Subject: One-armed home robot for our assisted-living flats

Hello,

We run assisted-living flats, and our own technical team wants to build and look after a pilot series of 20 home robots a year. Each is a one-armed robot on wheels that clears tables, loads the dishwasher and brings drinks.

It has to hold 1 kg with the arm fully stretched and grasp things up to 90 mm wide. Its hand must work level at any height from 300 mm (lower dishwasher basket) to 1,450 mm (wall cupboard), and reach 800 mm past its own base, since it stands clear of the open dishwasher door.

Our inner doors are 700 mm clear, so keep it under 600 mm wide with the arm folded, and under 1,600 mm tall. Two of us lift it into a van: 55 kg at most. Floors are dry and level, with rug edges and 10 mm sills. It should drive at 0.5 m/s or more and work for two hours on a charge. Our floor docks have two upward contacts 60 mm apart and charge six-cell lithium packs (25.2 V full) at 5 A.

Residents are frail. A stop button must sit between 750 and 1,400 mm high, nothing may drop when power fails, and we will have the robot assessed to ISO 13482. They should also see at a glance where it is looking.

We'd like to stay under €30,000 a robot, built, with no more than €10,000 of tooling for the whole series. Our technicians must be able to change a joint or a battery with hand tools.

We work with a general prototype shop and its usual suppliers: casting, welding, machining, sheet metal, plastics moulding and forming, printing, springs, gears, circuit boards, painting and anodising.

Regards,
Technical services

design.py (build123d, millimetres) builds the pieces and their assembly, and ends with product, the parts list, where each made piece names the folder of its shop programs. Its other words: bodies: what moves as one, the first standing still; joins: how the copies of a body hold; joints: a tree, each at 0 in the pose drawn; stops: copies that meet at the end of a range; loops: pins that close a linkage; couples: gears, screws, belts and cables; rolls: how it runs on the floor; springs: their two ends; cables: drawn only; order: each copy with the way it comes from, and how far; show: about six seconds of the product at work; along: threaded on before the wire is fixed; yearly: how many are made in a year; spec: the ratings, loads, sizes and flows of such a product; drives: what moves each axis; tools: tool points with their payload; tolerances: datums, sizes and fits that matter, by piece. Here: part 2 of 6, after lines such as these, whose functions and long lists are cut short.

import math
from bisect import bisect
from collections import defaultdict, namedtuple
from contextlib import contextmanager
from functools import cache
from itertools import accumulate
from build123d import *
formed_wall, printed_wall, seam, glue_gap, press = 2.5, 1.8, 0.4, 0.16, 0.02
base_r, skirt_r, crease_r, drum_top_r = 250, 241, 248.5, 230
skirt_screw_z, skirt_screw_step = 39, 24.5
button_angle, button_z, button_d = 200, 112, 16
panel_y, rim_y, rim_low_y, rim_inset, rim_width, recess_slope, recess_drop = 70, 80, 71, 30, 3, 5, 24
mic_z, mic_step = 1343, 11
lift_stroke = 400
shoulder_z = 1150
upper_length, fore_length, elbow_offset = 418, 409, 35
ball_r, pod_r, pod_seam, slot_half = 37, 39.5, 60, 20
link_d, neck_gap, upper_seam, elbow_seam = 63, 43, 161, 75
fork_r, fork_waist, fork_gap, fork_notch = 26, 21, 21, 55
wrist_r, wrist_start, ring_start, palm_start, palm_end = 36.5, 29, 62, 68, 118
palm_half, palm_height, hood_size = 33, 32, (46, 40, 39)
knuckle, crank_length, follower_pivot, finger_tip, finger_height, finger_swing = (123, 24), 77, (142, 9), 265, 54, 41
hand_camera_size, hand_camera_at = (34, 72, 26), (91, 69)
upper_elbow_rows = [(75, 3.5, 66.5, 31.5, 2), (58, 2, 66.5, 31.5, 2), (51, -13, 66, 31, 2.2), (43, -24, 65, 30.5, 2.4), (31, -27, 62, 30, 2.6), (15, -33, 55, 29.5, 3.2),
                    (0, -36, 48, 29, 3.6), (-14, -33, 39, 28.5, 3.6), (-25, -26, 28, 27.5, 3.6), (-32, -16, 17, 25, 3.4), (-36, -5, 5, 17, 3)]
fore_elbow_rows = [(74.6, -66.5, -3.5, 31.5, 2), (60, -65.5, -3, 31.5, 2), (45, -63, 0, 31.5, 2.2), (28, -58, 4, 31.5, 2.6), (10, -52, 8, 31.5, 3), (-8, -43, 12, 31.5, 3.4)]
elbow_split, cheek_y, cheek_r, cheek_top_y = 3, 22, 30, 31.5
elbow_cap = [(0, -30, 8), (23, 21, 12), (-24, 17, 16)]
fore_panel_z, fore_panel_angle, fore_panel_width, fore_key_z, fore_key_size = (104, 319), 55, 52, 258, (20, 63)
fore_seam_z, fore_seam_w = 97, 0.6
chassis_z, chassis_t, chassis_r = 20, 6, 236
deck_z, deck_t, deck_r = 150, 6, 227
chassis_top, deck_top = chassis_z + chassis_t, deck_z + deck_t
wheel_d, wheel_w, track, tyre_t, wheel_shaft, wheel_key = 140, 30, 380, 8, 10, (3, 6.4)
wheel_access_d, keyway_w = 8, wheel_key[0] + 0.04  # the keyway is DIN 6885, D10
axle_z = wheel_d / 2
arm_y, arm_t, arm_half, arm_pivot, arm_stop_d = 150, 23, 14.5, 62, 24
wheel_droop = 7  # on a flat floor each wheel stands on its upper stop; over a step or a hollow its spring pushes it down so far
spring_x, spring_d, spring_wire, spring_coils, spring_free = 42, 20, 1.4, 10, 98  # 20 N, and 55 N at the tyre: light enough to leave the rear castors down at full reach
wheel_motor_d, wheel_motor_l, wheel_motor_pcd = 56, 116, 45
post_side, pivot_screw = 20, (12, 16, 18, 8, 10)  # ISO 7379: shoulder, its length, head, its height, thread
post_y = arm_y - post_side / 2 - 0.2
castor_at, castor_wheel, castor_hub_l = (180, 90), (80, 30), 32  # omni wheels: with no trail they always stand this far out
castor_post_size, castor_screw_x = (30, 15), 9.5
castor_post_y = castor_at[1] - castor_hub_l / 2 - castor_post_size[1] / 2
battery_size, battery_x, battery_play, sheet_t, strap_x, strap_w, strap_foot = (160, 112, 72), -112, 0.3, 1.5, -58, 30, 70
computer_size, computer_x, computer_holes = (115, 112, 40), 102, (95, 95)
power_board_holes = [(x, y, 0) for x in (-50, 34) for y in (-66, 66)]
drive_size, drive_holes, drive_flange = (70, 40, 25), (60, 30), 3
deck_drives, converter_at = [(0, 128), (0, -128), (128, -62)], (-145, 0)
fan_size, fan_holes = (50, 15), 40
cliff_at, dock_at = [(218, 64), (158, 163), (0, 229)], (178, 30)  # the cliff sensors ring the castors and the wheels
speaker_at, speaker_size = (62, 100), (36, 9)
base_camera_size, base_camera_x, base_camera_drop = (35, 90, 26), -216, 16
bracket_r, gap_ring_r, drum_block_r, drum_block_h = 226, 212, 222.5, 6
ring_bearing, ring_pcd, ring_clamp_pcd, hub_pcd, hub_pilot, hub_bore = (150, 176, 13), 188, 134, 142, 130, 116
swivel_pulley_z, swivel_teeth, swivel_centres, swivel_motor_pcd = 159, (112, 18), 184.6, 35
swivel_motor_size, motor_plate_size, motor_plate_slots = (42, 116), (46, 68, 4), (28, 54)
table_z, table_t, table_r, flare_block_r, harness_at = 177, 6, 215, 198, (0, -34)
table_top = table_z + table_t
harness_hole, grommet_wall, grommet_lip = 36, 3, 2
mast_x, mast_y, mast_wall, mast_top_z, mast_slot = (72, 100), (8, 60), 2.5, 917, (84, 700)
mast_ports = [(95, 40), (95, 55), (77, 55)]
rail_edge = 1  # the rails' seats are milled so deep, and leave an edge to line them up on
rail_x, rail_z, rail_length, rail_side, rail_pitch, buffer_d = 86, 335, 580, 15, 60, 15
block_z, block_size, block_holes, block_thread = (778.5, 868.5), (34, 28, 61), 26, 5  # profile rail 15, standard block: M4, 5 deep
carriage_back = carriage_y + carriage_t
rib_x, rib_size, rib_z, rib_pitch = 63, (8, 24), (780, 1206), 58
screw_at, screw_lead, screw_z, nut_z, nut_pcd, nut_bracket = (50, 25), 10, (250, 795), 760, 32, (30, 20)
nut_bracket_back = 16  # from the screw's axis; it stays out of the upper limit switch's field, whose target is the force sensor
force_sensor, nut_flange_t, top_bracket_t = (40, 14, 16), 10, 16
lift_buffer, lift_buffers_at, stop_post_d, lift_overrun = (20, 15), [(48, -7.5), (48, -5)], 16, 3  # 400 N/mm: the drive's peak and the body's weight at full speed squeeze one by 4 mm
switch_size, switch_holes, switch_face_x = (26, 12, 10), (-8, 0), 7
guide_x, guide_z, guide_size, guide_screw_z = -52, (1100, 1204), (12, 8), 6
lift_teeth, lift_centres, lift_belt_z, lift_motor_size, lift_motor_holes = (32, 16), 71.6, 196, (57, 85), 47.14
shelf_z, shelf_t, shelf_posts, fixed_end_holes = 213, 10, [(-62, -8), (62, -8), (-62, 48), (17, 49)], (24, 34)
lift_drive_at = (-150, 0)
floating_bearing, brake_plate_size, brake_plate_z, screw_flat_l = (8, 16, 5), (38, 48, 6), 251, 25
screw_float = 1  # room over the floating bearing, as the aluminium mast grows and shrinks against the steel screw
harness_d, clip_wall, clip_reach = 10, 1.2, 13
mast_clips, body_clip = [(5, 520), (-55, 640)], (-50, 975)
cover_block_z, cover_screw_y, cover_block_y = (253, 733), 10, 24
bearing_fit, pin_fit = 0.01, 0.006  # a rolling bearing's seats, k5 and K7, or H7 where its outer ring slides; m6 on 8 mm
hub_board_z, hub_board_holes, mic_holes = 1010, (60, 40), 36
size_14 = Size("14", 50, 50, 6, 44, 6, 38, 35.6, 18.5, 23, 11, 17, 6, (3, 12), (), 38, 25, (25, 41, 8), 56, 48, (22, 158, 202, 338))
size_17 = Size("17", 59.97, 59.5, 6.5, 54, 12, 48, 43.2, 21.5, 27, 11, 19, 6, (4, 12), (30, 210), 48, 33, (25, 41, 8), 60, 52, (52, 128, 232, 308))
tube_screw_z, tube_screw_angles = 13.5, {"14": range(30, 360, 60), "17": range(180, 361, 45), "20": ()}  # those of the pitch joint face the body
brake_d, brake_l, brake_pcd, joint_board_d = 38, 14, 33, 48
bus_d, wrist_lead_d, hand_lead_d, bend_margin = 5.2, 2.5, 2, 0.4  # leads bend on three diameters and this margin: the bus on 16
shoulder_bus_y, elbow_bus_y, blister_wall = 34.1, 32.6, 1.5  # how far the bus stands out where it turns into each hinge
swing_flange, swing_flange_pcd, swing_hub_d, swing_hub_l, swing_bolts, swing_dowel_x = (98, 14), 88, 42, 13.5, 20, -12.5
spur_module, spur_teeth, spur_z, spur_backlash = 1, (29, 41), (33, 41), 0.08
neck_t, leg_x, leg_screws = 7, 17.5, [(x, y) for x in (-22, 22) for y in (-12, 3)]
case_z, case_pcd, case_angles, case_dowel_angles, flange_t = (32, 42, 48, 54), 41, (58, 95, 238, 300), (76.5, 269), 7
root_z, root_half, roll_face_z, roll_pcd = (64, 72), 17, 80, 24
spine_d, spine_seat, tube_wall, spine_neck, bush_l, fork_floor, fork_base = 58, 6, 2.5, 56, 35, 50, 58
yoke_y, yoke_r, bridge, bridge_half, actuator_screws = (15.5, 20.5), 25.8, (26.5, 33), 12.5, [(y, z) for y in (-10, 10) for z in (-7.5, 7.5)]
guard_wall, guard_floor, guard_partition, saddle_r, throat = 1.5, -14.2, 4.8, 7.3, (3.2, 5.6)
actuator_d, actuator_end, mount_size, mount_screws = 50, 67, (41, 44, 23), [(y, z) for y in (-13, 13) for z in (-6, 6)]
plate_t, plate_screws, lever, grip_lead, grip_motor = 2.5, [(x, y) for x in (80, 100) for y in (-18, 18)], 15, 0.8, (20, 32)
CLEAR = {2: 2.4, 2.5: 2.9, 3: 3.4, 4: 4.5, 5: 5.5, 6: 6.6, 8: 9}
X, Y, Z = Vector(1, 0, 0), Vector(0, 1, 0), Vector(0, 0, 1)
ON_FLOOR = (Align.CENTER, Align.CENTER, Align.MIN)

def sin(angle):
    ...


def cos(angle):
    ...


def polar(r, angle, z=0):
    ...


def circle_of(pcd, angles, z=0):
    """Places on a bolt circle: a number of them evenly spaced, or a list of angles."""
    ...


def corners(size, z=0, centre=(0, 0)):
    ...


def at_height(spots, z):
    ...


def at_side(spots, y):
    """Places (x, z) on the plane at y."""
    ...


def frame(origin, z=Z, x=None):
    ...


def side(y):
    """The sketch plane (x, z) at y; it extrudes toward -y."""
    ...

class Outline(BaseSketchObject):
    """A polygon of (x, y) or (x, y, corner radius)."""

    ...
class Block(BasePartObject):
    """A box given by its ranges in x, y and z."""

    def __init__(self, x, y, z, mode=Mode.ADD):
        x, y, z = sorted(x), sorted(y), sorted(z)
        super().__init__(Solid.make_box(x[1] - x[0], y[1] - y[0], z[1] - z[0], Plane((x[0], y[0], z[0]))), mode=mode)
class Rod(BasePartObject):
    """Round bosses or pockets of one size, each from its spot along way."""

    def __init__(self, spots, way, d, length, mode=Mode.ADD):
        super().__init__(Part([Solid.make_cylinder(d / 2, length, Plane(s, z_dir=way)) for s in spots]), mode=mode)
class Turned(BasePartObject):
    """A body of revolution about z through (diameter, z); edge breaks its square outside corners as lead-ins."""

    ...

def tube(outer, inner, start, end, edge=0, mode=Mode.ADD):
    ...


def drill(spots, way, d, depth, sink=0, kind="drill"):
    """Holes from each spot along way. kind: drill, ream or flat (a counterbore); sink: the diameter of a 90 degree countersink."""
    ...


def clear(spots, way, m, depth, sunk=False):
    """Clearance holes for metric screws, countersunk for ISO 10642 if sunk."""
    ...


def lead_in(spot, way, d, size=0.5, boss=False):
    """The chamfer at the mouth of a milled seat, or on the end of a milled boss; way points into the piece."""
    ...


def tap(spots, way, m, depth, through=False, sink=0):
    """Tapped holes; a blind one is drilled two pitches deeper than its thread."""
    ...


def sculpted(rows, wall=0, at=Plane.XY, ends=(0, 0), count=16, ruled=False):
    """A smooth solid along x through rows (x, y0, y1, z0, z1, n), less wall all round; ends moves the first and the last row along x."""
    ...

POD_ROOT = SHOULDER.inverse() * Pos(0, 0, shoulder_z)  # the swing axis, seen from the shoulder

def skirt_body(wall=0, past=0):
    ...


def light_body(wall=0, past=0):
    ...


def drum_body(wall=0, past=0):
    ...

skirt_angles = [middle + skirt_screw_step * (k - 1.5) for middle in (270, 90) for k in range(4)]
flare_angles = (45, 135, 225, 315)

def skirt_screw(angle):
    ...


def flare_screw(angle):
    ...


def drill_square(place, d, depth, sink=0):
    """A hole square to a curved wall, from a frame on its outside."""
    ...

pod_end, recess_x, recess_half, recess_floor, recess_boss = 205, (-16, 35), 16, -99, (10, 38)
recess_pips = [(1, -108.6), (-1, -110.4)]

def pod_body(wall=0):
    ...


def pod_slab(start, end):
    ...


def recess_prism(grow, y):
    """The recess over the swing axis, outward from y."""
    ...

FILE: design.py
def make_pod_recess():
    """The dark scoop that closes the way to the swing screws."""
    slope = POD_ROOT * Pos(0, recess_floor, 0) * Rot(0, 0, 16)
    with BuildPart() as scoop:
        add(recess_prism(-0.05, -panel_y - 8))
        add(pod_body(), mode=Mode.INTERSECT)
        add(slope * Solid.make_box(200, 60, 100, Plane((-100, 0, -50))), mode=Mode.SUBTRACT)
        with BuildPart(mode=Mode.SUBTRACT):
            add(recess_prism(-1.3, -panel_y - 8))
            add(slope * Solid.make_box(200, 60, 100, Plane((-100, -1.5, -50))), mode=Mode.SUBTRACT)
            add(slope * Solid.make_cone(recess_boss[0], 1.5, recess_boss[1], Plane((recess_x[0] - 5, -1, 0), x_dir=Y, z_dir=X)), mode=Mode.SUBTRACT)  # the pointed boss on its floor
        with Locations(*[POD_ROOT * Pos(-5, y, way * (recess_half - 1.4)) for way, y in recess_pips]):  # they snap behind the pod's wall
            Sphere(2)
    return scoop.part


slot_end, nose_screw, far_elbow_screw, heel_screw, boss_floor = 27, (50, -20), (44, 6), (-55, 45), 3


def cover_boss(body, at, parting, way):
    """One of the two bosses by which a far cover is screwed to its near one."""
    spot = Vector(at[0], parting, at[1])
    add(body & Solid.make_cylinder(4.5, 40, Plane(spot, z_dir=way * Y)))
    if way > 0:
        drill([spot], Y, CLEAR[3], boss_floor)
        drill([spot + Y * boss_floor], Y, 6.2, 40, kind="flat")
    else:
        drill([spot], -Y, 2.3, 9)


def pod_blister(wall=0):
    """The swelling on the pod's inner side, under which the bus turns into the shoulder"""
    r, crest = 14 - wall, shoulder_bus_y + bus_d / 2 + 0.6 + blister_wall
    with BuildPart() as blister:
        with BuildSketch(Plane((0, crest - 14, 0))):
            Outline((-1, 0), (-1, r - 4.6), (12, r, 30), (26, r, 30), (46, r - 4), (46, 0))
        revolve(axis=Axis((0, crest - 14, 0), X))
    return blister.part


def pod_nose(way):
    with BuildPart() as nose:
        add(pod_body())
        if way > 0:
            add(pod_blister())
        with BuildPart(mode=Mode.SUBTRACT):
            add(pod_body(printed_wall))
            if way > 0:
                add(pod_blister(blister_wall))
            for z in (-25, 25):
                Block((slot_end - 1, slot_end + printed_wall), (-slot_half - 1, slot_half + 1), (z, 2 * z), mode=Mode.SUBTRACT)
        Block((-50, slot_end), (-slot_half, slot_half), (-50, 50), mode=Mode.SUBTRACT)  # the slot in which the upper arm swings
        with BuildPart(mode=Mode.SUBTRACT):
            Sphere(ball_r + 0.6, rotation=(90, 0, 180))
            Block((0, 50), (-slot_half - 2, slot_half + 2), (-50, 50), mode=Mode.INTERSECT)
            Block((-50, slot_end - 2), (-50, 50), (-50, 50), mode=Mode.SUBTRACT)
        add(pod_slab(-50, pod_seam - seam / 2), mode=Mode.INTERSECT)
        Block((-50, 100), (0, -way * 50), (-50, 50), mode=Mode.SUBTRACT)
        cover_boss(pod_body(printed_wall / 2), nose_screw, 0, way)
    return nose.part


def make_pod_nose_outer():
    return pod_nose(-1)


def make_pod_nose_inner():
    return pod_nose(1)


head_y, head_r, band_screws, boot_y = (-17, 8), 26, [(-13, 13), (13, 13)], 17.8
neck_screws = [(-22.4, -28.4), (22.4, -28.4)]  # they hold the neck's covers to the head's legs, above the neck plate's screws


def make_shoulder_band():
    """The belt of the ball that turns with the upper arm and closes the slot."""
    with BuildPart() as band:
        Sphere(ball_r, rotation=(90, 0, 90))
        with BuildPart(mode=Mode.SUBTRACT):
            Sphere(ball_r - 1.6, rotation=(90, 0, 90))
            Block((-50, 50), (head_y[0], 50), (-50, 50), mode=Mode.INTERSECT)
        Block((-50, 50), (-slot_half + 0.5, slot_half - 1.5), (-50, 50), mode=Mode.INTERSECT)
        Rod([(0, 0, 0)], Y, 62.2, 30, mode=Mode.SUBTRACT)  # the bevel wheel comes in here
        Block((-head_r - 0.3, head_r + 0.3), (head_y[0], 50), (-50, 0), mode=Mode.SUBTRACT)
        Rod([(0, 0, 0)], -Y, 22, 30, mode=Mode.SUBTRACT)
        clear([(x, -slot_half + 0.5, z) for x, z in band_screws], Y, 3, 3)
    return band.part


def neck_side(walled):
    """One side of the dark neck between ball and upper arm."""
    with BuildPart() as boot:
        Block((-head_r, head_r), (boot_y, slot_half - 0.6), (-neck_gap, -16))
        Block((-head_r + 8, head_r - 8), (boot_y, slot_half + 3), (-neck_gap, 1.5 - neck_gap))
        if walled:
            for way in (-1, 1):  # end walls reach to the head's legs, and shut in the bevel gears and their grease
                Block((way * head_r, way * (head_r - guard_wall)), (head_y[1] + seam, boot_y), (-neck_gap, -16))
        Sphere(ball_r + 0.3, rotation=(90, 0, 90), mode=Mode.SUBTRACT)
        leg_y = head_y[1] if walled else -head_y[0]
        Rod([(x, leg_y, z) for x, z in neck_screws], Y, 6, boot_y + 0.8 - leg_y)  # bosses that stand on the head's legs
        clear(at_side(neck_screws, slot_half - 0.6), -Y, 2.5, slot_half - 0.6 - leg_y, sunk=True)
    return boot.part


def make_neck_boot():
    return neck_side(False)


def make_neck_guard():
    return neck_side(True)


# ---------------------------------------------------------------- arm covers
pitch_face, tube_screw_sunk = neck_gap + neck_t, 0.2


def tube_screws(s, d):
    """Frames on a tube of diameter d round a joint module, for the screws that hold the module in it."""
    return [frame(polar(d / 2, angle, tube_screw_z), polar(1, angle), Z) for angle in tube_screw_angles[s.name]]


def tube_screw_holes(s, d, module, sunk=True):
    for place in tube_screws(s, d):
        drill_square(module * place, CLEAR[3], tube_wall + 0.6, sink=(2.24 * 3 + 2 * tube_screw_sunk) * sunk)


def make_upper_sleeve():
    with BuildPart() as sleeve:
        tube(link_d, size_17.housing_d + 0.05, 0, upper_seam - neck_gap, edge=0.3)
        tube_screw_holes(size_17, link_d, frame((0, 0, upper_seam - pitch_face), -Z, X), sunk=False)
    return sleeve.part


upper_cover_l = upper_length - elbow_seam - upper_seam - 2 * seam


def make_upper_cover():
    bore, rib = link_d - 2 * printed_wall, spine_d + 2 * glue_gap
    with BuildPart() as cover:
        Turned((link_d, 0), (link_d, upper_cover_l), (bore, upper_cover_l), (bore, upper_cover_l - 30), (rib, upper_cover_l - 32), (rib, upper_cover_l - 42), (bore, upper_cover_l - 44),
               (bore, 24), (rib, 22), (rib, 12), (bore, 10), (bore, 0))
    return cover.part


DOWN = Plane((0, 0, 0), x_dir=-Z, z_dir=Y)  # rows run down the link: their y is -x of the arm, their z is its y


@cache
def elbow_body(upper, wall=0):
    rows = [(-z, -high, -low, -half, half, n) for z, low, high, half, n in (upper_elbow_rows if upper else fore_elbow_rows)]
    return sculpted(rows, wall, DOWN, (-abs(wall), -wall if upper else abs(wall)), 20 if upper else 10, ruled=upper and wall == printed_wall)


def far_cheek(inset=0):
    """The outline of the forearm's cheek on the far side of the elbow."""
    with BuildSketch() as cheek:
        Circle(cheek_r - inset)
        Outline(polar(cheek_r - inset, 200)[:2], (-47 + inset, 43.5 + 0.2 * inset, 20), (-46 + inset, 68 - inset, 8), (-24 - inset, 68 - inset, 8), (-2 - inset, 23), (0, 0))
        fillet(cheek.vertices().sort_by_distance((-6, cheek_r))[0], 8)
    return cheek.sketch


def cap_prism(grow, y):
    with BuildPart() as prism:
        with BuildSketch(side(y)):
            Outline(*elbow_cap)
            if grow:
                offset(amount=grow)
        extrude(amount=20)
    return prism.part


knuckle_y, cap_floor, elbow_screw = (-12, 8), -26, (0, -12)
cheek_gap, guard_gap, wheel_hole = 0.6, 0.8, 57.6  # the far cover's play to the forearm's cheek and to the spur wheel, and its hole for the bevel wheel's back


def cheek_sweep(grow=0):
    """The room through which the forearm's cheek turns."""
    with BuildPart() as sweep:
        with BuildSketch(side(cheek_y - cheek_gap - grow)):
            Circle(cheek_r + 1 + grow)
            Outline((0, 0), (1 + grow, 24), (1 + grow, 58), (-24, 72), (-60, 72), (-60, -50), (60, -50), (60, -12 + grow), (30, -2 + grow))
        extrude(amount=-20)
    return sweep.part


def spur_room(grow=0):
    """The room round the countershaft's spur wheel."""
    gap = guard_gap + grow
    with BuildPart() as room:
        Rod([(0, 0, spur_z[0] - gap)], Z, spur_module * (spur_teeth[1] + 2) + 2 * gap, spur_z[1] - spur_z[0] + 2 * gap)
    return room.part


def upper_elbow(way):
    with BuildPart() as cover:
        add(elbow_body(True))
        add(elbow_body(True, printed_wall), mode=Mode.SUBTRACT)
        Rod([(elbow_offset, 0, case_z[1] - 0.3)], Z, size_14.housing_d + 0.4, 40, mode=Mode.SUBTRACT)
        Block((-60, 80), (elbow_split, elbow_split - way * 50), (-50, 90), mode=Mode.SUBTRACT)
        cover_boss(elbow_body(True, printed_wall / 2), far_elbow_screw, elbow_split, way)
        if way < 0:
            with BuildPart():  # the cap's seat and the boss on the knuckle
                add(cap_prism(1.5, cap_floor + 1.5))
                add(elbow_body(True, printed_wall / 2), mode=Mode.INTERSECT)
            Rod([(elbow_screw[0], knuckle_y[0], elbow_screw[1])], -Y, 9, knuckle_y[0] - cap_floor)
            add(cap_prism(0, cap_floor), mode=Mode.SUBTRACT)
            drill([(elbow_screw[0], cap_floor, elbow_screw[1])], Y, CLEAR[3], 15)
            drill([(elbow_screw[0], cap_floor, elbow_screw[1])], Y, 6, 10, kind="flat")
        else:
            floor_y = cheek_y - cheek_gap - guard_wall
            Rod([(0, 10, 0)], Y, 62, floor_y - 10, mode=Mode.SUBTRACT)
            with BuildPart():  # a floor and walls under the cheek keep fingers out of the gears and grease in
                add(cheek_sweep(guard_wall))
                add(elbow_body(True, printed_wall / 2), mode=Mode.INTERSECT)
            add(cheek_sweep(), mode=Mode.SUBTRACT)
            with BuildPart():  # the floor's hood over the spur wheel
                add(spur_room(guard_wall))
                Block((-50, 1 + guard_wall), (floor_y, 50), (0, 50), mode=Mode.INTERSECT)
                Rod([(0, 0, 0)], Y, 2 * (cheek_r + 1), 50, mode=Mode.SUBTRACT)
            add(spur_room(), mode=Mode.SUBTRACT)
            Rod([(0, 0, 0)], Y, wheel_hole, cheek_y, mode=Mode.SUBTRACT)
    return cover.part


def make_elbow_cover_near():
    return upper_elbow(-1)


def make_elbow_cover_far():
    return upper_elbow(1)


def make_elbow_cap():
    with BuildPart() as cap:
        add(cap_prism(-0.8, cap_floor))
        add(elbow_body(True), mode=Mode.INTERSECT)
        Rod([(6, cap_floor - 1.5, 8)], -Y, 3.5, 5, mode=Mode.SUBTRACT)
    return cap.part


bus_dive = (-31, 35)  # from the hinge the bus runs out to here, and goes in through the forearm's root


def heel_blister(wall=0):
    """The ridge on the far cheek, under which the bus turns out of the elbow"""
    top = elbow_bus_y + bus_d / 2 + 0.4 + blister_wall - wall
    with BuildPart() as blister:
        with BuildSketch(side(top)):
            SlotArc(Edge.make_line([0.1 * c for c in bus_dive], [0.95 * c for c in bus_dive]), 18 - 2 * wall)
        extrude(amount=top - cheek_top_y + printed_wall + wall)
        fillet(blister.faces().sort_by(Axis.Y)[-1].edges(), 5 - wall)
    return blister.part


def fore_elbow(way):
    with BuildPart() as cover:
        add(elbow_body(False))
        if way > 0:
            with BuildPart() as cheek:
                extrude(side(cheek_y) * far_cheek(), amount=cheek_top_y - cheek_y, dir=Y)
                fillet(cheek.faces().sort_by(Axis.Y)[-1].edges(), 2.5)
            add(heel_blister())
            extrude(side(cheek_y - 1) * far_cheek(printed_wall), amount=cheek_top_y - cheek_y + 1 - printed_wall, dir=Y, mode=Mode.SUBTRACT)
        with BuildPart(mode=Mode.SUBTRACT):
            add(elbow_body(False, printed_wall))
        if way > 0:
            add(heel_blister(blister_wall), mode=Mode.SUBTRACT)
            add(spur_room(guard_wall + cheek_gap), mode=Mode.SUBTRACT)  # it clears the hood over the spur wheel
        with BuildPart():  # collar round the root's platform
            Rod([(-elbow_offset, 0, root_z[0] + 3)], Z, link_d - 2.4, 3)
            Block((-elbow_offset - root_half - 0.05, -elbow_offset + root_half + 0.05), (-root_half - 0.05, 40), (0, 100), mode=Mode.SUBTRACT)
        with BuildSketch(side(cheek_y)):  # open toward the upper arm
            Outline((-2, 54), (-22, 31, 60), (-44, 17), (-70, 12), (-70, -40), (60, -40), (60, 54))
        extrude(amount=60, mode=Mode.SUBTRACT)
        with BuildSketch(side(50)):
            Outline((-2, 54), (-20, 62), (-24, 30), (-30, -4), (-70, 22), (-70, -40), (60, -40), (60, 54))
            add(far_cheek(), mode=Mode.SUBTRACT)
            Outline((-2, 54), (-30, 27), (-30, 70), (-2, 70), mode=Mode.SUBTRACT)
        extrude(amount=50 - cheek_y, mode=Mode.SUBTRACT)
        with BuildPart(mode=Mode.SUBTRACT):
            add(elbow_body(True, -0.8))
            Block((-60, 20), (-40, cheek_y), (20, 70), mode=Mode.INTERSECT)
        Block((-80, 80), (elbow_split, elbow_split - way * 50), (-50, 90), mode=Mode.SUBTRACT)
        cover_boss(elbow_body(False, printed_wall / 2), heel_screw, elbow_split, way)
    return cover.part


def make_forearm_heel_near():
    return fore_elbow(-1)


def make_forearm_heel_far():
    return fore_elbow(1)


def fork_profile(inset=0, foot=fork_notch):
    """The wrist fork from the side, about the wrist's axis: a round head on a waist."""
    r, waist, wide = fork_r - inset, fork_waist - inset, link_d / 2 + 1
    with BuildSketch() as profile:
        with BuildLine():
            ThreePointArc(polar(r, -20)[:2], (0, r), polar(r, 200)[:2])
            for way in (-1, 1):
                ThreePointArc((way * r * cos(20), -r * sin(20)), (way * waist, -30), (way * wide, -foot))
            Polyline((-wide, -foot), (-wide, -fore_length), (wide, -fore_length), (wide, -foot))
        make_face()
    return profile.sketch


def panel_prism(grow, height, size, depth=0):
    """An oval on the forearm's front, outward from depth."""
    with BuildPart() as prism:
        with BuildSketch(Plane(polar(depth, 270 - fore_panel_angle, height - fore_length), x_dir=Z, z_dir=polar(1, 270 - fore_panel_angle))):
            SlotOverall(size[1] + 2 * grow, size[0] + 2 * grow)
        extrude(amount=40)
    return prism.part


fore_panel = (sum(fore_panel_z) / 2, (fore_panel_width, fore_panel_z[1] - fore_panel_z[0]))
fore_ribs = (fore_panel_z[0] + 30, fore_panel_z[1] - 40)


def make_forearm_cover():
    foot, bore = elbow_seam + seam - fore_length, link_d - 2 * printed_wall
    with BuildPart() as cover:
        with BuildSketch(Plane.XZ):
            Outline((0, foot), (link_d / 2, foot), (link_d / 2, fork_r, 9), (0, fork_r))
        revolve()
        extrude(Plane.XZ * fork_profile(), amount=40, both=True, mode=Mode.INTERSECT)
        with BuildPart(mode=Mode.SUBTRACT):
            Rod([(0, 0, foot)], Z, bore, fork_r - 8 - foot)
            Rod([(0, 0, 0)], Z, bore - 10, fork_r)
            extrude(Plane.XZ * fork_profile(1.5, fork_notch + 2.5), amount=40, both=True, mode=Mode.INTERSECT)
        with BuildSketch(Plane.YZ), Locations((0, 50 - fork_notch)):
            RectangleRounded(2 * fork_gap, 100, 12)
        extrude(amount=40, both=True, mode=Mode.SUBTRACT)
        for z in fore_ribs:  # ribs on the spine
            tube(bore, spine_d + seam, z - fore_length, z + 10 - fore_length)
        add(panel_prism(0, *fore_panel), mode=Mode.SUBTRACT)
        with BuildPart(mode=Mode.SUBTRACT):  # the seam that runs down from the panel and round the back
            with BuildSketch(Plane((0, 0, fore_seam_z - fore_length), x_dir=polar(1, 270 - fore_panel_angle), z_dir=polar(1, 180 - fore_panel_angle))):
                for w, mode in ((0, Mode.ADD), (fore_seam_w, Mode.SUBTRACT)):
                    Outline((-link_d, w), (27 - w, w, 10 - w), (30 - w, 20), (-link_d, 20), mode=mode)
            extrude(amount=link_d, both=True)
            Rod([(0, 0, foot)], Z, link_d - 1, fore_panel_z[1], mode=Mode.SUBTRACT)
        Rod([(0, -40, 0)], Y, 8.3, 80, mode=Mode.SUBTRACT)
    return cover.part


def make_forearm_panel():
    with BuildPart() as panel:
        Turned((link_d - 2 * printed_wall + 0.1, -fore_length), (link_d, -fore_length), (link_d, 0), (link_d - 2 * printed_wall + 0.1, 0))
        for z in fore_ribs:  # ribs on the spine
            tube(link_d - 2 * printed_wall + 0.1, spine_d + seam, z - fore_length, z + 10 - fore_length)
        add(panel_prism(-glue_gap, *fore_panel), mode=Mode.INTERSECT)
        with BuildPart(mode=Mode.SUBTRACT):  # the seam; under it the edge is glued into the cover
            add(panel_prism(0, *fore_panel))
            add(panel_prism(-seam * 1.5, *fore_panel), mode=Mode.SUBTRACT)
            Rod([(0, 0, -fore_length)], Z, link_d - 1.2, fore_length, mode=Mode.SUBTRACT)
        with BuildPart(mode=Mode.SUBTRACT):  # the groove round its oval inlay
            add(panel_prism(0.4, fore_key_z, fore_key_size))
            add(panel_prism(-0.4, fore_key_z, fore_key_size), mode=Mode.SUBTRACT)
            Rod([(0, 0, -fore_length)], Z, link_d - 1.2, fore_length, mode=Mode.SUBTRACT)
    return panel.part


# ---------------------------------------------------------------- wrist and hand, x out along the fingers
def make_wrist_shell():
    with BuildPart() as shell:
        with BuildSketch():
            with BuildLine():
                ThreePointArc((wrist_start, 25), (46, 33), (ring_start, wrist_r))
                Polyline((ring_start, wrist_r), (ring_start, wrist_r - 2.5), (ring_start - 4, wrist_r - 2.5))
                ThreePointArc((ring_start - 4, wrist_r - 2.5), (46, 31.1), (bridge[1], 25.2))
                Polyline((bridge[1], 25.2), (bridge[1], 0), (wrist_start, 0), (wrist_start, 25))
            make_face()
        revolve(axis=Axis.X)
        Block((0, 50), (-yoke_y[1] - 0.1, yoke_y[1] + 0.1), (-bridge_half - 0.1, bridge_half + 0.1), mode=Mode.SUBTRACT)
    return shell.part


def make_wrist_light():
    with BuildPart() as ring:
        Turned((2 * wrist_r, 0), (2 * wrist_r, palm_start - ring_start - 0.6), (2 * wrist_r - 8, palm_start - ring_start - 0.6), (2 * wrist_r - 8, -3), (2 * wrist_r - 5.1, -3), (2 * wrist_r - 5.1, 0))
    return ring.part


palm_rows = [(palm_start, -wrist_r, wrist_r, -wrist_r, wrist_r, 2), (72, -36, 36, -35, 33, 2.1), (81, -34, 34, -25, 23, 2.8), (91, -palm_half, palm_half, -17, 16.5, 4.5),
             (104, -palm_half, palm_half, -palm_height / 2, palm_height / 2, 5), (palm_end, -palm_half, palm_half, -palm_height / 2, palm_height / 2, 5)]
palm_split, stalk_x, palm_screws, hood_pad, hood_rib_x, motor_lead_at = 2, 79, [(78, 0), (89, -14), (89, 14)], 4, 93, (72, 2.2)


@cache
def palm_body(wall=0):
    return sculpted(palm_rows, wall, ends=(-wall, wall), count=12)


def hood_body(wall=0):
    length, width, height = hood_size
    with BuildPart() as hood:
        with BuildSketch(side(width / 2 - wall)):
            Outline((palm_start + wall, 8), (palm_start + length + 2 - wall, 8), (palm_start + length - 9 - wall, height - wall, 3 - wall), (palm_start + wall, height - wall))
        extrude(amount=width - 2 * wall)
    return hood.part


def gripper_room():
    high = mount_size[2] / 2 + plate_t
    Block((0, 200), (-mount_size[1] / 2 - 0.2, mount_size[1] / 2 + 0.2), (-high, high), mode=Mode.SUBTRACT)


def make_palm_top():
    with BuildPart() as palm:
        add(palm_body())
        add(hood_body())
        Block((stalk_x - 4, stalk_x + 5), (-6, 6), (hood_size[2], hood_size[2] + 5))
        Block((hood_rib_x, hood_rib_x + 2), (-hood_size[1] / 2 - 1, hood_size[1] / 2 + 1), (8, hood_size[2] - 1))  # a rib up each side
        Rod([(palm_start + hood_size[0] - 12, -hood_size[1] / 2 + 7, hood_size[2] - 8)], X, 7, 7.5)  # the boss on its front
        add(palm_body(1.5), mode=Mode.SUBTRACT)
        add(hood_body(1.5), mode=Mode.SUBTRACT)
        Block((0, 200), (-50, 50), (-50, palm_split), mode=Mode.SUBTRACT)
        gripper_room()
        Block((palm_start + 1, 93), (1 - hood_size[1] / 2, hood_size[1] / 2 - 1), (hood_size[2] - hood_pad, hood_size[2] - 1))  # under the camera's stalk
        Rod([(x, y, mount_size[2] / 2 + plate_t) for x, y in palm_screws[1:]], Z, 8, hood_size[2] - mount_size[2] / 2 - plate_t - 1)
        drill([(x, y, hood_size[2]) for x, y in palm_screws[1:]], -Z, CLEAR[3], 30)
        drill([(x, y, hood_size[2]) for x, y in palm_screws[1:]], -Z, 6, hood_size[2] - 17, kind="flat")
        drill([(stalk_x, 0, hood_size[2] + 5)], -Z, CLEAR[3], 5 + hood_pad)
        drill(at_height([(stalk_x - 4, 12), (stalk_x - 4, -12), motor_lead_at], hood_size[2]), -Z, 4, hood_pad)
        drill([(100, hood_size[1] / 2, 23)], -Y, 4, 3)
    return palm.part


def make_palm_bottom():
    x, y = palm_screws[0]
    with BuildPart() as palm:
        add(palm_body())
        with BuildPart(mode=Mode.SUBTRACT):
            add(palm_body(1.5))
            Rod([(x, y, -mount_size[2] / 2 - plate_t)], -Z, 9, 30, mode=Mode.SUBTRACT)
        Block((0, 200), (-50, 50), (palm_split, 50), mode=Mode.SUBTRACT)
        gripper_room()
        drill([(x, y, -40)], Z, CLEAR[3], 30)
        drill([(x, y, -40)], Z, 6, 23, kind="flat")
    return palm.part


def make_hand_camera():
    length, width, height = hand_camera_size
    with BuildPart() as camera:
        with BuildSketch(Plane.YZ.offset(-length / 2)):
            RectangleRounded(width, height, 12)
        with BuildSketch(Plane.YZ.offset(length / 2)):
            RectangleRounded(width - 2, height - 6, 9)
        loft(ruled=True)
        fillet(camera.faces().sort_by(Axis.X)[0].edges(), 6)
        with BuildSketch(Plane.YZ.offset(length / 2)):
            RectangleRounded(width - 5, height - 9, 7.5)
        extrude(amount=-1, mode=Mode.SUBTRACT)
        Rod([(stalk_x - hand_camera_at[0], 0, -height / 2 - 1)], Z, 9, 6)
        tap([(stalk_x - hand_camera_at[0], 0, -height / 2 - 1)], Z, 3, 8)
    return camera.part


def make_hand_camera_face():
    length, width, height = hand_camera_size
    with BuildPart() as face:
        with BuildSketch(Plane.YZ.offset(length / 2)):
            RectangleRounded(width - 5, height - 9, 7.5)
        extrude(amount=-1)
        Rod([(length / 2, y, 0) for y in (-22, -4, 20)], -X, 9, 0.5, mode=Mode.SUBTRACT)
    return face.part


link_half, fork_half = mount_size[2] / 2 - 0.2, 7
lever_pin = (-lever * sin(finger_swing / 2), -lever * cos(finger_swing / 2))


def make_finger_crank():
    """The finger's outer link, about its knuckle; the forked lever points in to the crosshead."""
    with BuildPart() as crank:
        with BuildSketch():
            Circle(6)
            SlotArc(Edge.make_line((0, 0), lever_pin), 8)
            Outline((0, -5), (10, -5), (10, 6), (0, 6))
        extrude(amount=link_half, both=True)
        Block((-15, 8), (-25, -6.5), (-4.3, 4.3), mode=Mode.SUBTRACT)
        with BuildSketch(Plane.YZ.offset(7.5)), Locations((1.5, 0)):
            RectangleRounded(14, palm_height, 5)
        with BuildSketch(Plane.YZ.offset(crank_length - 9)), Locations((1, 0)):
            RectangleRounded(13, palm_height - 5, 5)
        loft()
        with BuildSketch(), Locations((crank_length - 6, 0)):
            SlotCenterToCenter(12, 11)
        extrude(amount=fork_half, both=True)
        with BuildSketch(side(9)), Locations((32, 0)):  # the flat on its back
            RectangleRounded(44, 17, 5)
        extrude(amount=1.4, mode=Mode.SUBTRACT)
        drill([(0, 0, 20), (crank_length, 0, 20)], -Z, 4.2, 40)
        drill([(*lever_pin, 20)], -Z, 3.1, 40)
    return crank.part


def make_finger_follower():
    with BuildPart() as follower:
        Rod([(0, 0, -link_half)], Z, 9, 2 * link_half)
        with BuildSketch():
            with Locations((crank_length / 2, 0)):
                Rectangle(crank_length, 5)
            with Locations((crank_length, 0)):
                Circle(4.5)
        extrude(amount=fork_half, both=True)
        drill([(0, 0, 20), (crank_length, 0, 20)], -Z, 4.2, 40)
    return follower.part


pad_t, pad_size = 3, (44, 48)
finger_pins = [(knuckle[0] + crank_length, knuckle[1]), (follower_pivot[0] + crank_length, follower_pivot[1])]


def make_finger():
    root, face = finger_pins[0][0] - 6.5, pad_t + 0.1
    with BuildPart() as finger:
        with BuildSketch():
            Outline((root, 19, 3), (root + 18, face), (finger_tip, face), (finger_tip, face + 5, 2), (root + 26, palm_half, 8), (root, palm_half, 5))
        extrude(amount=finger_height / 2, both=True)
        fillet([e for e in finger.edges() if abs(e.center().Z) > finger_height / 2 - 0.1 and e.center().Y > face + 1], 1.8)
        with BuildSketch(side(50)):
            with Locations(((root + finger_tip) / 2, 0)):
                RectangleRounded(finger_tip - root + 0.02, finger_height + 0.02, 5)
        extrude(amount=60, mode=Mode.INTERSECT)
        with BuildSketch():  # the tab at its tip
            Outline((finger_tip - 2, face), (finger_tip + 2, face), (finger_tip + 2, face + 3.5, 1), (finger_tip - 2, face + 3.5))
        extrude(amount=9, both=True)
        with BuildSketch():  # the pocket in which the two links swing
            Outline((root - 5, 0), (finger_pins[1][0] + 5.5, 0), (finger_pins[1][0] + 5.5, 15, 3), (root + 14, 24), (root + 13, 40), (root - 5, 40))
        extrude(amount=fork_half + 0.25, both=True, mode=Mode.SUBTRACT)
        with BuildSketch():  # the groove down its back
            Outline((root + 10, 40), (root + 18, 28), (finger_tip - 12, face + 6), (finger_tip + 1, face + 6), (finger_tip + 1, 40))
        extrude(amount=3.5, both=True, mode=Mode.SUBTRACT)
        Block((root + 30, root + 42), (face + 9, palm_half), (-3.5, 3.5), mode=Mode.SUBTRACT)  # the notch in the groove, and the hole beyond it
        drill([(finger_tip - 17, palm_half, 0)], -Y, 5, palm_half - face - 3)
        with BuildSketch(side(palm_half)), Locations((root + 13, 16), (root + 13, -16)):
            Circle(10)
        extrude(amount=0.6, mode=Mode.SUBTRACT)
        with BuildSketch():  # the crease across its back, between the two round pads and the blade
            Outline((root + 22.5, palm_half + 1), (root + 25.5, palm_half - 2.5), (root + 30, palm_half + 1))
        extrude(amount=finger_height, both=True, mode=Mode.SUBTRACT)
        drill([(*at, 30) for at in finger_pins], -Z, 4.1, 60)
    return finger.part


def make_finger_pad():
    with BuildPart() as pad:
        with BuildSketch():
            RectangleRounded(*pad_size, 4)
        extrude(amount=pad_t)
    return pad.part


# ================================================================ the base
deck_posts = corners((2 * arm_pivot, 2 * post_y))
castor_posts = corners((2 * castor_at[0], 2 * castor_post_y))
castor_screws = [(x + way * castor_screw_x, y) for x, y, _ in castor_posts for way in (-1, 1)]
computer_screws = corners(computer_holes, centre=(computer_x, 0))
power_board_posts = [(computer_x + x, y, z) for x, y, z in power_board_holes]
strap_screws = [(strap_x, way * strap_foot) for way in (-1, 1)]
battery_stops = [(battery_x - battery_size[0] / 2 - buffer_d / 2, way * 30) for way in (-1, 1)]  # screwed out by hand, they let the pack slide out forward
fan_screws = corners((fan_holes, fan_holes))[::3]
cliff_spots = sorted({(i * x, j * y) for x, y in cliff_at for i in (-1, 1) for j in (-1, 1)})
dock_spots = [(dock_at[0], way * dock_at[1]) for way in (-1, 1)]

spring_spots = [(spring_x, way * (arm_y + arm_t / 2)) for way in (-1, 1)]
base_camera_screws = [(base_camera_x + 12, way * 22.5) for way in (-1, 1)]
drive_screws = corners(drive_holes)[::3]
drive_places = [Pos(*at, deck_z) * Rot(180, 0, 0) for at in deck_drives] + [Pos(*converter_at, deck_z) * Rot(180, 0, 90)]
deck_drive_screws = [tuple((place * Pos(s)).position) for place in drive_places for s in drive_screws]
swivel_motor_screws = circle_of(swivel_motor_pcd, (45, 135, 225, 315))
motor_plate_screws = corners(motor_plate_slots, centre=(swivel_centres, 0))
hub_angles, drum_angles = range(30, 360, 60), range(0, 360, 60)
wheel_motor_screws = circle_of(wheel_motor_pcd, (45, 135, 225, 315))


def make_chassis():
    t = chassis_t
    with BuildPart() as chassis:
        with BuildSketch():
            Circle(chassis_r)
            Circle(fan_size[0] / 2 - 2, mode=Mode.SUBTRACT)
            with Locations(speaker_at):
                Circle(speaker_size[0] / 2 - 2, mode=Mode.SUBTRACT)
            with Locations((0, track / 2), (0, -track / 2)):
                RectangleRounded(wheel_d - 16, wheel_w + 8, 5, mode=Mode.SUBTRACT)
            with Locations(*corners((2 * chassis_r, 2 * castor_at[1]))):  # notches for the castors
                RectangleRounded(2 * (chassis_r - castor_at[0]) + castor_wheel[0], castor_hub_l + 2, 4, mode=Mode.SUBTRACT)
        extrude(amount=t)
        clear(deck_posts, Z, 6, t, sunk=True)
        clear(at_height(castor_screws, 0), Z, 5, t, sunk=True)
        clear(computer_screws, Z, 3, t)
        tap(power_board_posts, Z, 3, t, through=True)
        tap(at_height(strap_screws + battery_stops + fan_screws + circle_of(2 * bracket_r, skirt_angles), 0), Z, 4, t, through=True)
        tap(at_height(cliff_spots + dock_spots, 0), Z, 8, t, through=True)
    return chassis.part


def make_deck():
    t = deck_t
    with BuildPart() as deck:
        with BuildSketch():
            Circle(deck_r)
            Circle(ring_bearing[1] / 2 - 4, mode=Mode.SUBTRACT)
            with Locations((swivel_centres, 0)):
                Circle(12.6, mode=Mode.SUBTRACT)
            with Locations(Rot(0, 0, button_angle) * Pos(deck_r, 0)):  # the power button passes here as the drum comes down
                RectangleRounded(28, 28, 4, mode=Mode.SUBTRACT)
        extrude(amount=t)
        clear(at_height(deck_posts, t), -Z, 6, t, sunk=True)
        clear(at_height(castor_screws, t), -Z, 5, t, sunk=True)
        clear(circle_of(ring_pcd, 6, t), -Z, 5, t, sunk=True)
        tap(at_height(motor_plate_screws, t), -Z, 4, t, through=True)
        clear(at_height(base_camera_screws, t), -Z, 3, t, sunk=True)
        tap(at_height(deck_drive_screws + circle_of(2 * drum_block_r, drum_angles), t), -Z, 3, t, through=True)
        tap(at_height(spring_spots, t), -Z, 8, t, through=True)
    return deck.part


def make_motor_plate():
    """Carries the swivel's motor under the deck; its slots set the belt's tension."""
    length, width, t = motor_plate_size
    with BuildPart() as plate:
        with BuildSketch():
            RectangleRounded(length, width, 4)
            Circle(12.6, mode=Mode.SUBTRACT)
            with Locations(*corners(motor_plate_slots)):
                SlotCenterToCenter(4, CLEAR[4], mode=Mode.SUBTRACT)
        extrude(amount=t)
        clear(at_height(swivel_motor_screws, t), -Z, 4, t, sunk=True)
    return plate.part


def make_deck_post():
    """It takes the swing arm's pivot or, turned over, its stop."""
    height = deck_z - chassis_top
    with BuildPart() as post:
        Box(post_side, post_side, height, align=ON_FLOOR)
        tap([(0, 0, 0)], Z, 6, 14)
        tap([(0, 0, height)], -Z, 6, 14)
        tap([(0, -post_side / 2, axle_z - chassis_top)], Y, pivot_screw[4], post_side, through=True)
        tap([(0, -post_side / 2, deck_z - axle_z + wheel_droop)], Y, 6, post_side, through=True)
    return post.part


def make_castor_post():
    """Stands between chassis and deck, and takes an omni wheel's axle screw from either side."""
    (width, t), height = castor_post_size, deck_z - chassis_top
    with BuildPart() as post:
        Box(width, t, height, align=ON_FLOOR)
        for z, way in ((0, Z), (height, -Z)):
            tap([(x, 0, z) for x in (-castor_screw_x, castor_screw_x)], way, 5, 13)
        tap([(0, -t / 2, castor_wheel[0] / 2 - chassis_top)], Y, 8, t, through=True)
    return post.part


wheel_bearing, wheel_bearing_z = (20, 32, 7), (2, arm_t - 7)


def make_swing_arm():
    """z is the wheel's axis, outward, and x points forward; it turns over for the other side.
    It trails from its pivot: driving forward presses the tyre down, and braking lightens it, so that a locked wheel skids at 1 m/s2 before the robot can tip."""
    with BuildPart() as arm:
        with BuildSketch() as plan:
            Circle(wheel_motor_d / 2 + 1)
            SlotCenterToCenter(2 * arm_pivot, 2 * arm_half)
            fillet([v for v in plan.vertices() if abs(v.X) < wheel_motor_d and abs(v.Y) > 1], 6)
        extrude(amount=arm_t)
        Rod([(0, 0, 0)], Z, wheel_bearing[1] - 4, arm_t, mode=Mode.SUBTRACT)
        Rod([(0, 0, 0)], Z, wheel_bearing[1] - bearing_fit, wheel_bearing_z[0] + wheel_bearing[2], mode=Mode.SUBTRACT)
        Rod([(0, 0, arm_t)], -Z, wheel_bearing[1] - bearing_fit, wheel_bearing[2], mode=Mode.SUBTRACT)
        for z, way in ((0, Z), (arm_t, -Z)):
            lead_in((0, 0, z), way, wheel_bearing[1] - bearing_fit, 0.4)
        Rod([(-arm_pivot, 0, 0)], Z, arm_stop_d, arm_t, mode=Mode.SUBTRACT)
        drill([(arm_pivot, 0, arm_t)], -Z, pivot_screw[0] + 0.05, arm_t, kind="ream")
        drill([(arm_pivot, 0, arm_t)], -Z, pivot_screw[2] + 1, arm_t - pivot_screw[1] + 0.4, kind="flat")
        clear(at_height(wheel_motor_screws, arm_t), -Z, 4, arm_t)
        drill(at_height(wheel_motor_screws, arm_t), -Z, 8, 4.5, kind="flat")
        tap([(-spring_x, arm_half, arm_t / 2)], -Y, 8, 2 * arm_half, through=True)
    return arm.part


rim_d, rim_z = wheel_d - 2 * tyre_t, track / 2 - wheel_w / 2 - arm_y


def make_wheel():
    with BuildPart() as wheel:
        Turned((wheel_shaft, 2.5), (wheel_bearing[0] + bearing_fit, 2.5), (wheel_bearing[0] + bearing_fit, arm_t), (23.5, arm_t), (23.5, rim_z), (rim_d, rim_z), (rim_d, rim_z + wheel_w),
               (rim_d - 12, rim_z + wheel_w), (rim_d - 12, rim_z + 8), (wheel_shaft, rim_z + 8), edge=0.5)
        Block((0, wheel_key[1]), (-keyway_w / 2, keyway_w / 2), (0, rim_z + 8), mode=Mode.SUBTRACT)  # keyway, DIN 6885
        drill(at_height(wheel_motor_screws, rim_z + 8), -Z, wheel_access_d, 8)  # the motor's screws go in through these
    return wheel.part


spring_fitted = deck_z - axle_z - arm_half


def make_wheel_spring():
    with BuildPart() as spring:
        tube(spring_d, spring_d - 2 * spring_wire, 0, spring_fitted)
    return spring.part


tray_half, tray_lip, strap_half, strap_h = battery_size[0] / 2, 20, battery_size[1] / 2 + battery_play, battery_size[2] + battery_play


def make_battery_tray():
    t, r = sheet_t, sheet_t
    with BuildPart() as tray:
        with BuildSketch(side(battery_size[1] / 2 - 6)):
            Outline((-tray_half, 0), (tray_half + t, 0, r + t), (tray_half + t, tray_lip), (tray_half, tray_lip), (tray_half, t, r), (-tray_half, t))
        extrude(amount=battery_size[1] - 12)
        Block((strap_x - battery_x - strap_w / 2, strap_x - battery_x + strap_w / 2), (-strap_foot - 8, strap_foot + 8), (0, t))
        clear([(x - battery_x, y, 0) for x, y in strap_screws], Z, 4, t)
    return tray.part


def make_battery_strap():
    t, r, high, y = sheet_t, sheet_t, strap_h, strap_half
    with BuildPart() as strap:
        with BuildSketch(Plane.YZ):
            half = [(y, high, r), (y, 0, r + t), (strap_foot + 8, 0), (strap_foot + 8, t), (y + t, t, r), (y + t, high + t, r + t)]
            Outline(*half, *[(-p[0], *p[1:]) for p in half[::-1]])
        extrude(amount=strap_w / 2, both=True)
        clear([(0, y, 0) for _, y in strap_screws], Z, 4, t)
    return strap.part


def make_skirt_bracket():
    with BuildPart() as bracket:
        Block((bracket_r - 6, base_r), (-7, 7), (chassis_top, chassis_top + 5))
        Block((bracket_r + 5, base_r), (-7, 7), (chassis_top, skirt_screw_z + 7))
        add(skirt_body(formed_wall), mode=Mode.INTERSECT)
        clear([(bracket_r, 0, chassis_top)], Z, 4, 5)
        drill_square(skirt_screw(0), 2.3, 13)
    return bracket.part


def make_drum_block():
    """It clears the turntable, so that the drum lifts off the battery and the fuses."""
    with BuildPart() as block:
        Block((drum_block_r - 3, base_r), (-15, 15), (deck_top, deck_top + drum_block_h))
        add(drum_body(formed_wall + 0.03), mode=Mode.INTERSECT)
        clear([(drum_block_r, 0, deck_top)], Z, 3, drum_block_h)
    return block.part


gap_ring_t, gap_ring_h, gap_ring_angle = 1, table_z - deck_top - 1, 359.5


def make_gap_ring():
    """The black wall seen between drum and light ring."""
    with BuildPart() as ring:
        with BuildSketch(Plane.XZ):
            Outline((gap_ring_r - gap_ring_t, 0), (gap_ring_r, 0), (gap_ring_r, gap_ring_h), (gap_ring_r - gap_ring_t, gap_ring_h))
        revolve(revolution_arc=gap_ring_angle)
    return ring.part


# ---------------------------------------------------------------- swivel, z = 0 at the underside of its bearing
ring_z, hub_shoulder, ring_clamp_t = deck_z - ring_bearing[2], ring_bearing[0] + 8, 4


def make_swivel_housing():
    _, outer, width = ring_bearing
    with BuildPart() as housing:
        Turned((ring_pcd + 12, -6), (ring_pcd + 12, width), (outer - press, width), (outer - press, 0), (outer - 8, 0), (outer - 8, -6), edge=0.5)
        tap(circle_of(ring_pcd, 6, width), -Z, 5, 13)
    return housing.part


def make_swivel_hub():
    bore, _, width = ring_bearing
    seat, top = swivel_pulley_z - ring_z, table_z - ring_z - 0.5
    with BuildPart() as hub:
        Turned((hub_bore, 0), (bore + press, 0), (bore + press, width), (hub_shoulder, width), (hub_shoulder, seat), (hub_pilot - 0.04, seat), (hub_pilot - 0.04, top), (hub_bore, top), edge=0.5)
        tap(circle_of(ring_clamp_pcd, 6), Z, 4, 10)
        tap(circle_of(hub_pcd, hub_angles, seat), -Z, 5, 13)
    return hub.part


def make_swivel_clamp():
    with BuildPart() as clamp:
        tube(hub_shoulder, hub_bore, 0, ring_clamp_t)
        clear(circle_of(ring_clamp_pcd, 6), Z, 4, ring_clamp_t)
    return clamp.part


mast_screws = [(way * x, y) for way in (-1, 1) for x, y in mast_ports]
lift_drive_place = Pos(*lift_drive_at) * Rot(0, 0, 90)
lift_drive_screws = [tuple((lift_drive_place * Pos(s)).position) for s in drive_screws]


def make_turntable():
    t = table_t
    with BuildPart() as table:
        with BuildSketch():
            Circle(table_r)
            with Locations(harness_at):
                Circle(harness_hole / 2, mode=Mode.SUBTRACT)
            with Locations((0, 150), (0, -150)):  # air passes here
                SlotOverall(150, 60, mode=Mode.SUBTRACT)
        extrude(amount=t)
        clear(at_height(mast_screws, 0), Z, 6, t, sunk=True)
        clear(circle_of(hub_pcd, hub_angles), Z, 5, t)
        tap(at_height(shelf_posts, 0), Z, 5, t, through=True)
        tap(circle_of(2 * flare_block_r, flare_angles), Z, 4, t, through=True)
        tap(lift_drive_screws, Z, 3, t, through=True)
    return table.part


def make_flare_block():
    with BuildPart() as block:
        Block((flare_block_r - 7, base_r), (-8, 8), (table_top, table_top + 9))
        add(light_body(2 * formed_wall, 10), mode=Mode.INTERSECT)
        clear([(flare_block_r, 0, table_top)], Z, 4, 9)
        drill([(flare_block_r, 0, table_top + 9)], -Z, 8, 5, kind="flat")
        drill_square(flare_screw(0), 2.2, 11)
    return block.part


# ================================================================ the lift and the body's frame
rail_screws = [rail_z + rail_length / 2 + rail_pitch * (k - 4.5) for k in range(10)]
stop_post_top = nut_z - lift_stroke - lift_buffer[1]
force_sensor_z = nut_z - force_sensor[2]
top_bracket_screws = [(screw_at[0] + x, screw_z[1] + top_bracket_t / 2) for x in (-2, 12)]
top_bracket_stays = [(y, screw_z[1] + top_bracket_t / 2) for y in (20, 42)]
web_y = mast_y[1] - mast_wall
# One limit switch sees the nut's flange 1 mm past the bottom of the stroke, the other the force sensor 1 mm past the top.
switch_places = [frame((screw_at[0] - switch_face_x, web_y, force_sensor_z - nut_flange_t - lift_stroke - 1), -Y, X), frame((screw_at[0], web_y, nut_z + 1 - switch_face_x), -Y, Z)]
switch_screws = [(place * Pos(x, 0, -mast_wall)).position for place in switch_places for x in switch_holes]
mast_clip_screws, body_clip_screw = [(x + clip_reach, z) for x, z in mast_clips], (body_clip[0] + clip_reach, body_clip[1])
lift_motor_at = (screw_at[0] - lift_centres, screw_at[1])
shelf_top, rail_wall = shelf_z + shelf_t, 6


def mast_section():
    """Two box posts with screw bosses, joined by a web: the outline and the two hollows."""
    (inner, outer), (front, back), w = mast_x, mast_y, mast_wall
    half = [(inner, back - w), (inner, front - rail_edge), (outer, front - rail_edge), (outer, back)]
    hollow = [(inner + w, front + rail_wall), (outer - w - 2, front + rail_wall), (outer - w - 2, 35), (outer - 10, 35), (outer - 10, back - w), (inner + 10, back - w), (inner + 10, back - 10), (inner + w, back - 10)]
    return half + [(-x, y) for x, y in half[::-1]], [hollow, [(-x, y) for x, y in hollow]]


def make_mast():
    outline, hollows = mast_section()
    with BuildPart() as mast:
        with BuildSketch(Plane.XY.offset(table_top)):
            Outline(*outline)
            for hollow in hollows:
                Outline(*hollow, mode=Mode.SUBTRACT)
        extrude(amount=mast_top_z - table_top)
        with BuildSketch(side(mast_y[1])), Locations((0, mast_top_z)):  # the body's frame comes down in this slot
            RectangleRounded(mast_slot[0], 2 * (mast_top_z - mast_slot[1]), 10)
        extrude(amount=mast_wall, mode=Mode.SUBTRACT)
        for way, play in ((1, 0), (-1, 0.5)):  # one rail lies on its edge, and the carriage lines up the other
            Block((way * (rail_x - rail_side / 2 - play), way * mast_x[1]), (mast_y[0] - rail_edge, mast_y[0]), (table_top, mast_top_z), mode=Mode.SUBTRACT)
        tap(at_height(mast_screws, table_top), Z, 6, 18)
        tap([(way * rail_x, mast_y[0], z) for way in (-1, 1) for z in rail_screws], Y, 4, rail_wall, through=True)
        for way in (-1, 1):
            tap([(way * mast_x[1], cover_block_y, z) for z in cover_block_z], -way * X, 3, mast_wall + 2, through=True)
        clear(at_side(top_bracket_screws + mast_clip_screws, mast_y[1]), -Y, 4, mast_wall)
        clear(switch_screws, -Y, 3, mast_wall)
        drill([(mast_x[1], y, z) for y, z in top_bracket_stays], -X, 10, 12)  # the top bracket's screws pass through the post
        clear([(mast_x[0] + mast_wall, y, z) for y, z in top_bracket_stays], -X, 5, mast_wall)
    return mast.part


lift_motor_screws = corners((lift_motor_holes, lift_motor_holes), centre=lift_motor_at)
fixed_end_screws = corners(fixed_end_holes, centre=screw_at)


def make_lift_shelf():
    with BuildPart() as shelf:
        with BuildSketch(), Locations((0, 20)):
            RectangleRounded(2 * mast_x[0] - 1, 73, 3)
        extrude(amount=shelf_t)
        Rod([(*lift_motor_at, 0)], Z, 39.5, shelf_t, mode=Mode.SUBTRACT)  # the motor shifts in it to set the belt's tension
        Rod([(*screw_at, 0)], Z, 22, shelf_t, mode=Mode.SUBTRACT)
        clear(at_height(shelf_posts, 0), Z, 5, shelf_t)
        clear(at_height(lift_buffers_at[:1], 0), Z, 6, shelf_t)
        tap(lift_motor_screws + fixed_end_screws, Z, 4, shelf_t, through=True)
    return shelf.part


lift_brake_screws = circle_of(brake_pcd, (90, 210, 330))


def make_brake_plate():
    """Stands on the fixed end's screws: the lift's brake grips the ball screw itself, so that the body can't fall if the belt fails."""
    length, width, t = brake_plate_size
    with BuildPart() as plate:
        with BuildSketch():
            RectangleRounded(length, width, 4)
            Circle(8, mode=Mode.SUBTRACT)
        extrude(amount=t)
        clear(corners(fixed_end_holes, t), -Z, 4, t, sunk=True)
        tap(at_height(lift_brake_screws, t), -Z, 2.5, t, through=True)
    return plate.part


def make_stop_post():
    """Stands on the lift's shelf and carries the lower buffer."""
    height = stop_post_top - shelf_top
    with BuildPart() as post:
        Cylinder(stop_post_d / 2, height, align=ON_FLOOR)
        tap([(0, 0, 0)], Z, 6, 13)
        tap([(0, 0, height)], -Z, 6, 13)
    return post.part


def make_top_bracket():
    """Screwed into the corner of the mast's web and post, it carries the ball screw's floating bearing and the upper buffer; about the screw's axis."""
    t, back, post = top_bracket_t, web_y - screw_at[1], mast_x[0] - screw_at[0]
    x, y = (a - b for a, b in zip(lift_buffers_at[1], screw_at))
    with BuildPart() as bracket:
        with BuildSketch():
            Outline((x - 10, y - 10, 8), (x + 10, y - 10, 8), (x + 10, y + 3, 6), (post, -15, 2), (post, back), (x - 10, back))
        extrude(amount=t)
        drill([(0, 0, t)], -Z, 13, t)
        Rod([(0, 0, 0)], Z, floating_bearing[1] + bearing_fit, floating_bearing[2] + screw_float, mode=Mode.SUBTRACT)
        lead_in((0, 0, 0), Z, floating_bearing[1] + bearing_fit, 0.4)
        tap([(x, y, 0)], Z, 6, t, through=True)
        tap([(u - screw_at[0], back, t / 2) for u, _ in top_bracket_screws], -Y, 4, 10)
        tap([(post, v - screw_at[1], t / 2) for v, _ in top_bracket_stays], -X, 5, 11)
    return bracket.part


nut_screws = circle_of(nut_pcd, (45, 135, 225, 315))
nut_bracket_screws = [(screw_at[0] + x, nut_z + nut_bracket[1] / 2) for x in (-8, 8)]


def make_nut_bracket():
    """The body rests on the force sensor by this piece alone, and meets both buffers with it."""
    (width, height), front = nut_bracket, carriage_back - screw_at[1]
    with BuildPart() as bracket:
        with BuildSketch():
            Outline((-width / 2, front), (width / 2, front), (width / 2, nut_bracket_back, 3), (-width / 2, nut_bracket_back, 3))
        extrude(amount=height)
        drill([(0, 0, 0)], Z, force_sensor[1], height)
        clear(nut_screws, Z, 4, height)
        tap([(x - screw_at[0], front, height / 2) for x, _ in nut_bracket_screws], Y, 5, 13)
    return bracket.part


block_screws = [s[:2] for way in (-1, 1) for z in block_z for s in corners((block_holes, block_holes), centre=(way * rail_x, z))]
swing_screws = [(x, shoulder_z + z) for x, z, _ in circle_of(swing_flange_pcd, hub_angles)]
hub_board_posts = [(-x, z) for x, z, _ in corners(hub_board_holes, centre=(0, hub_board_z))[::3]]
mic_posts = [(way * mic_holes / 2, mic_z) for way in (-1, 1)]
rib_screws = range(rib_z[0] + 10, rib_z[1], rib_pitch)
guide_screws = [(guide_x, z + way * guide_screw_z) for z in guide_z for way in (-1, 1)]
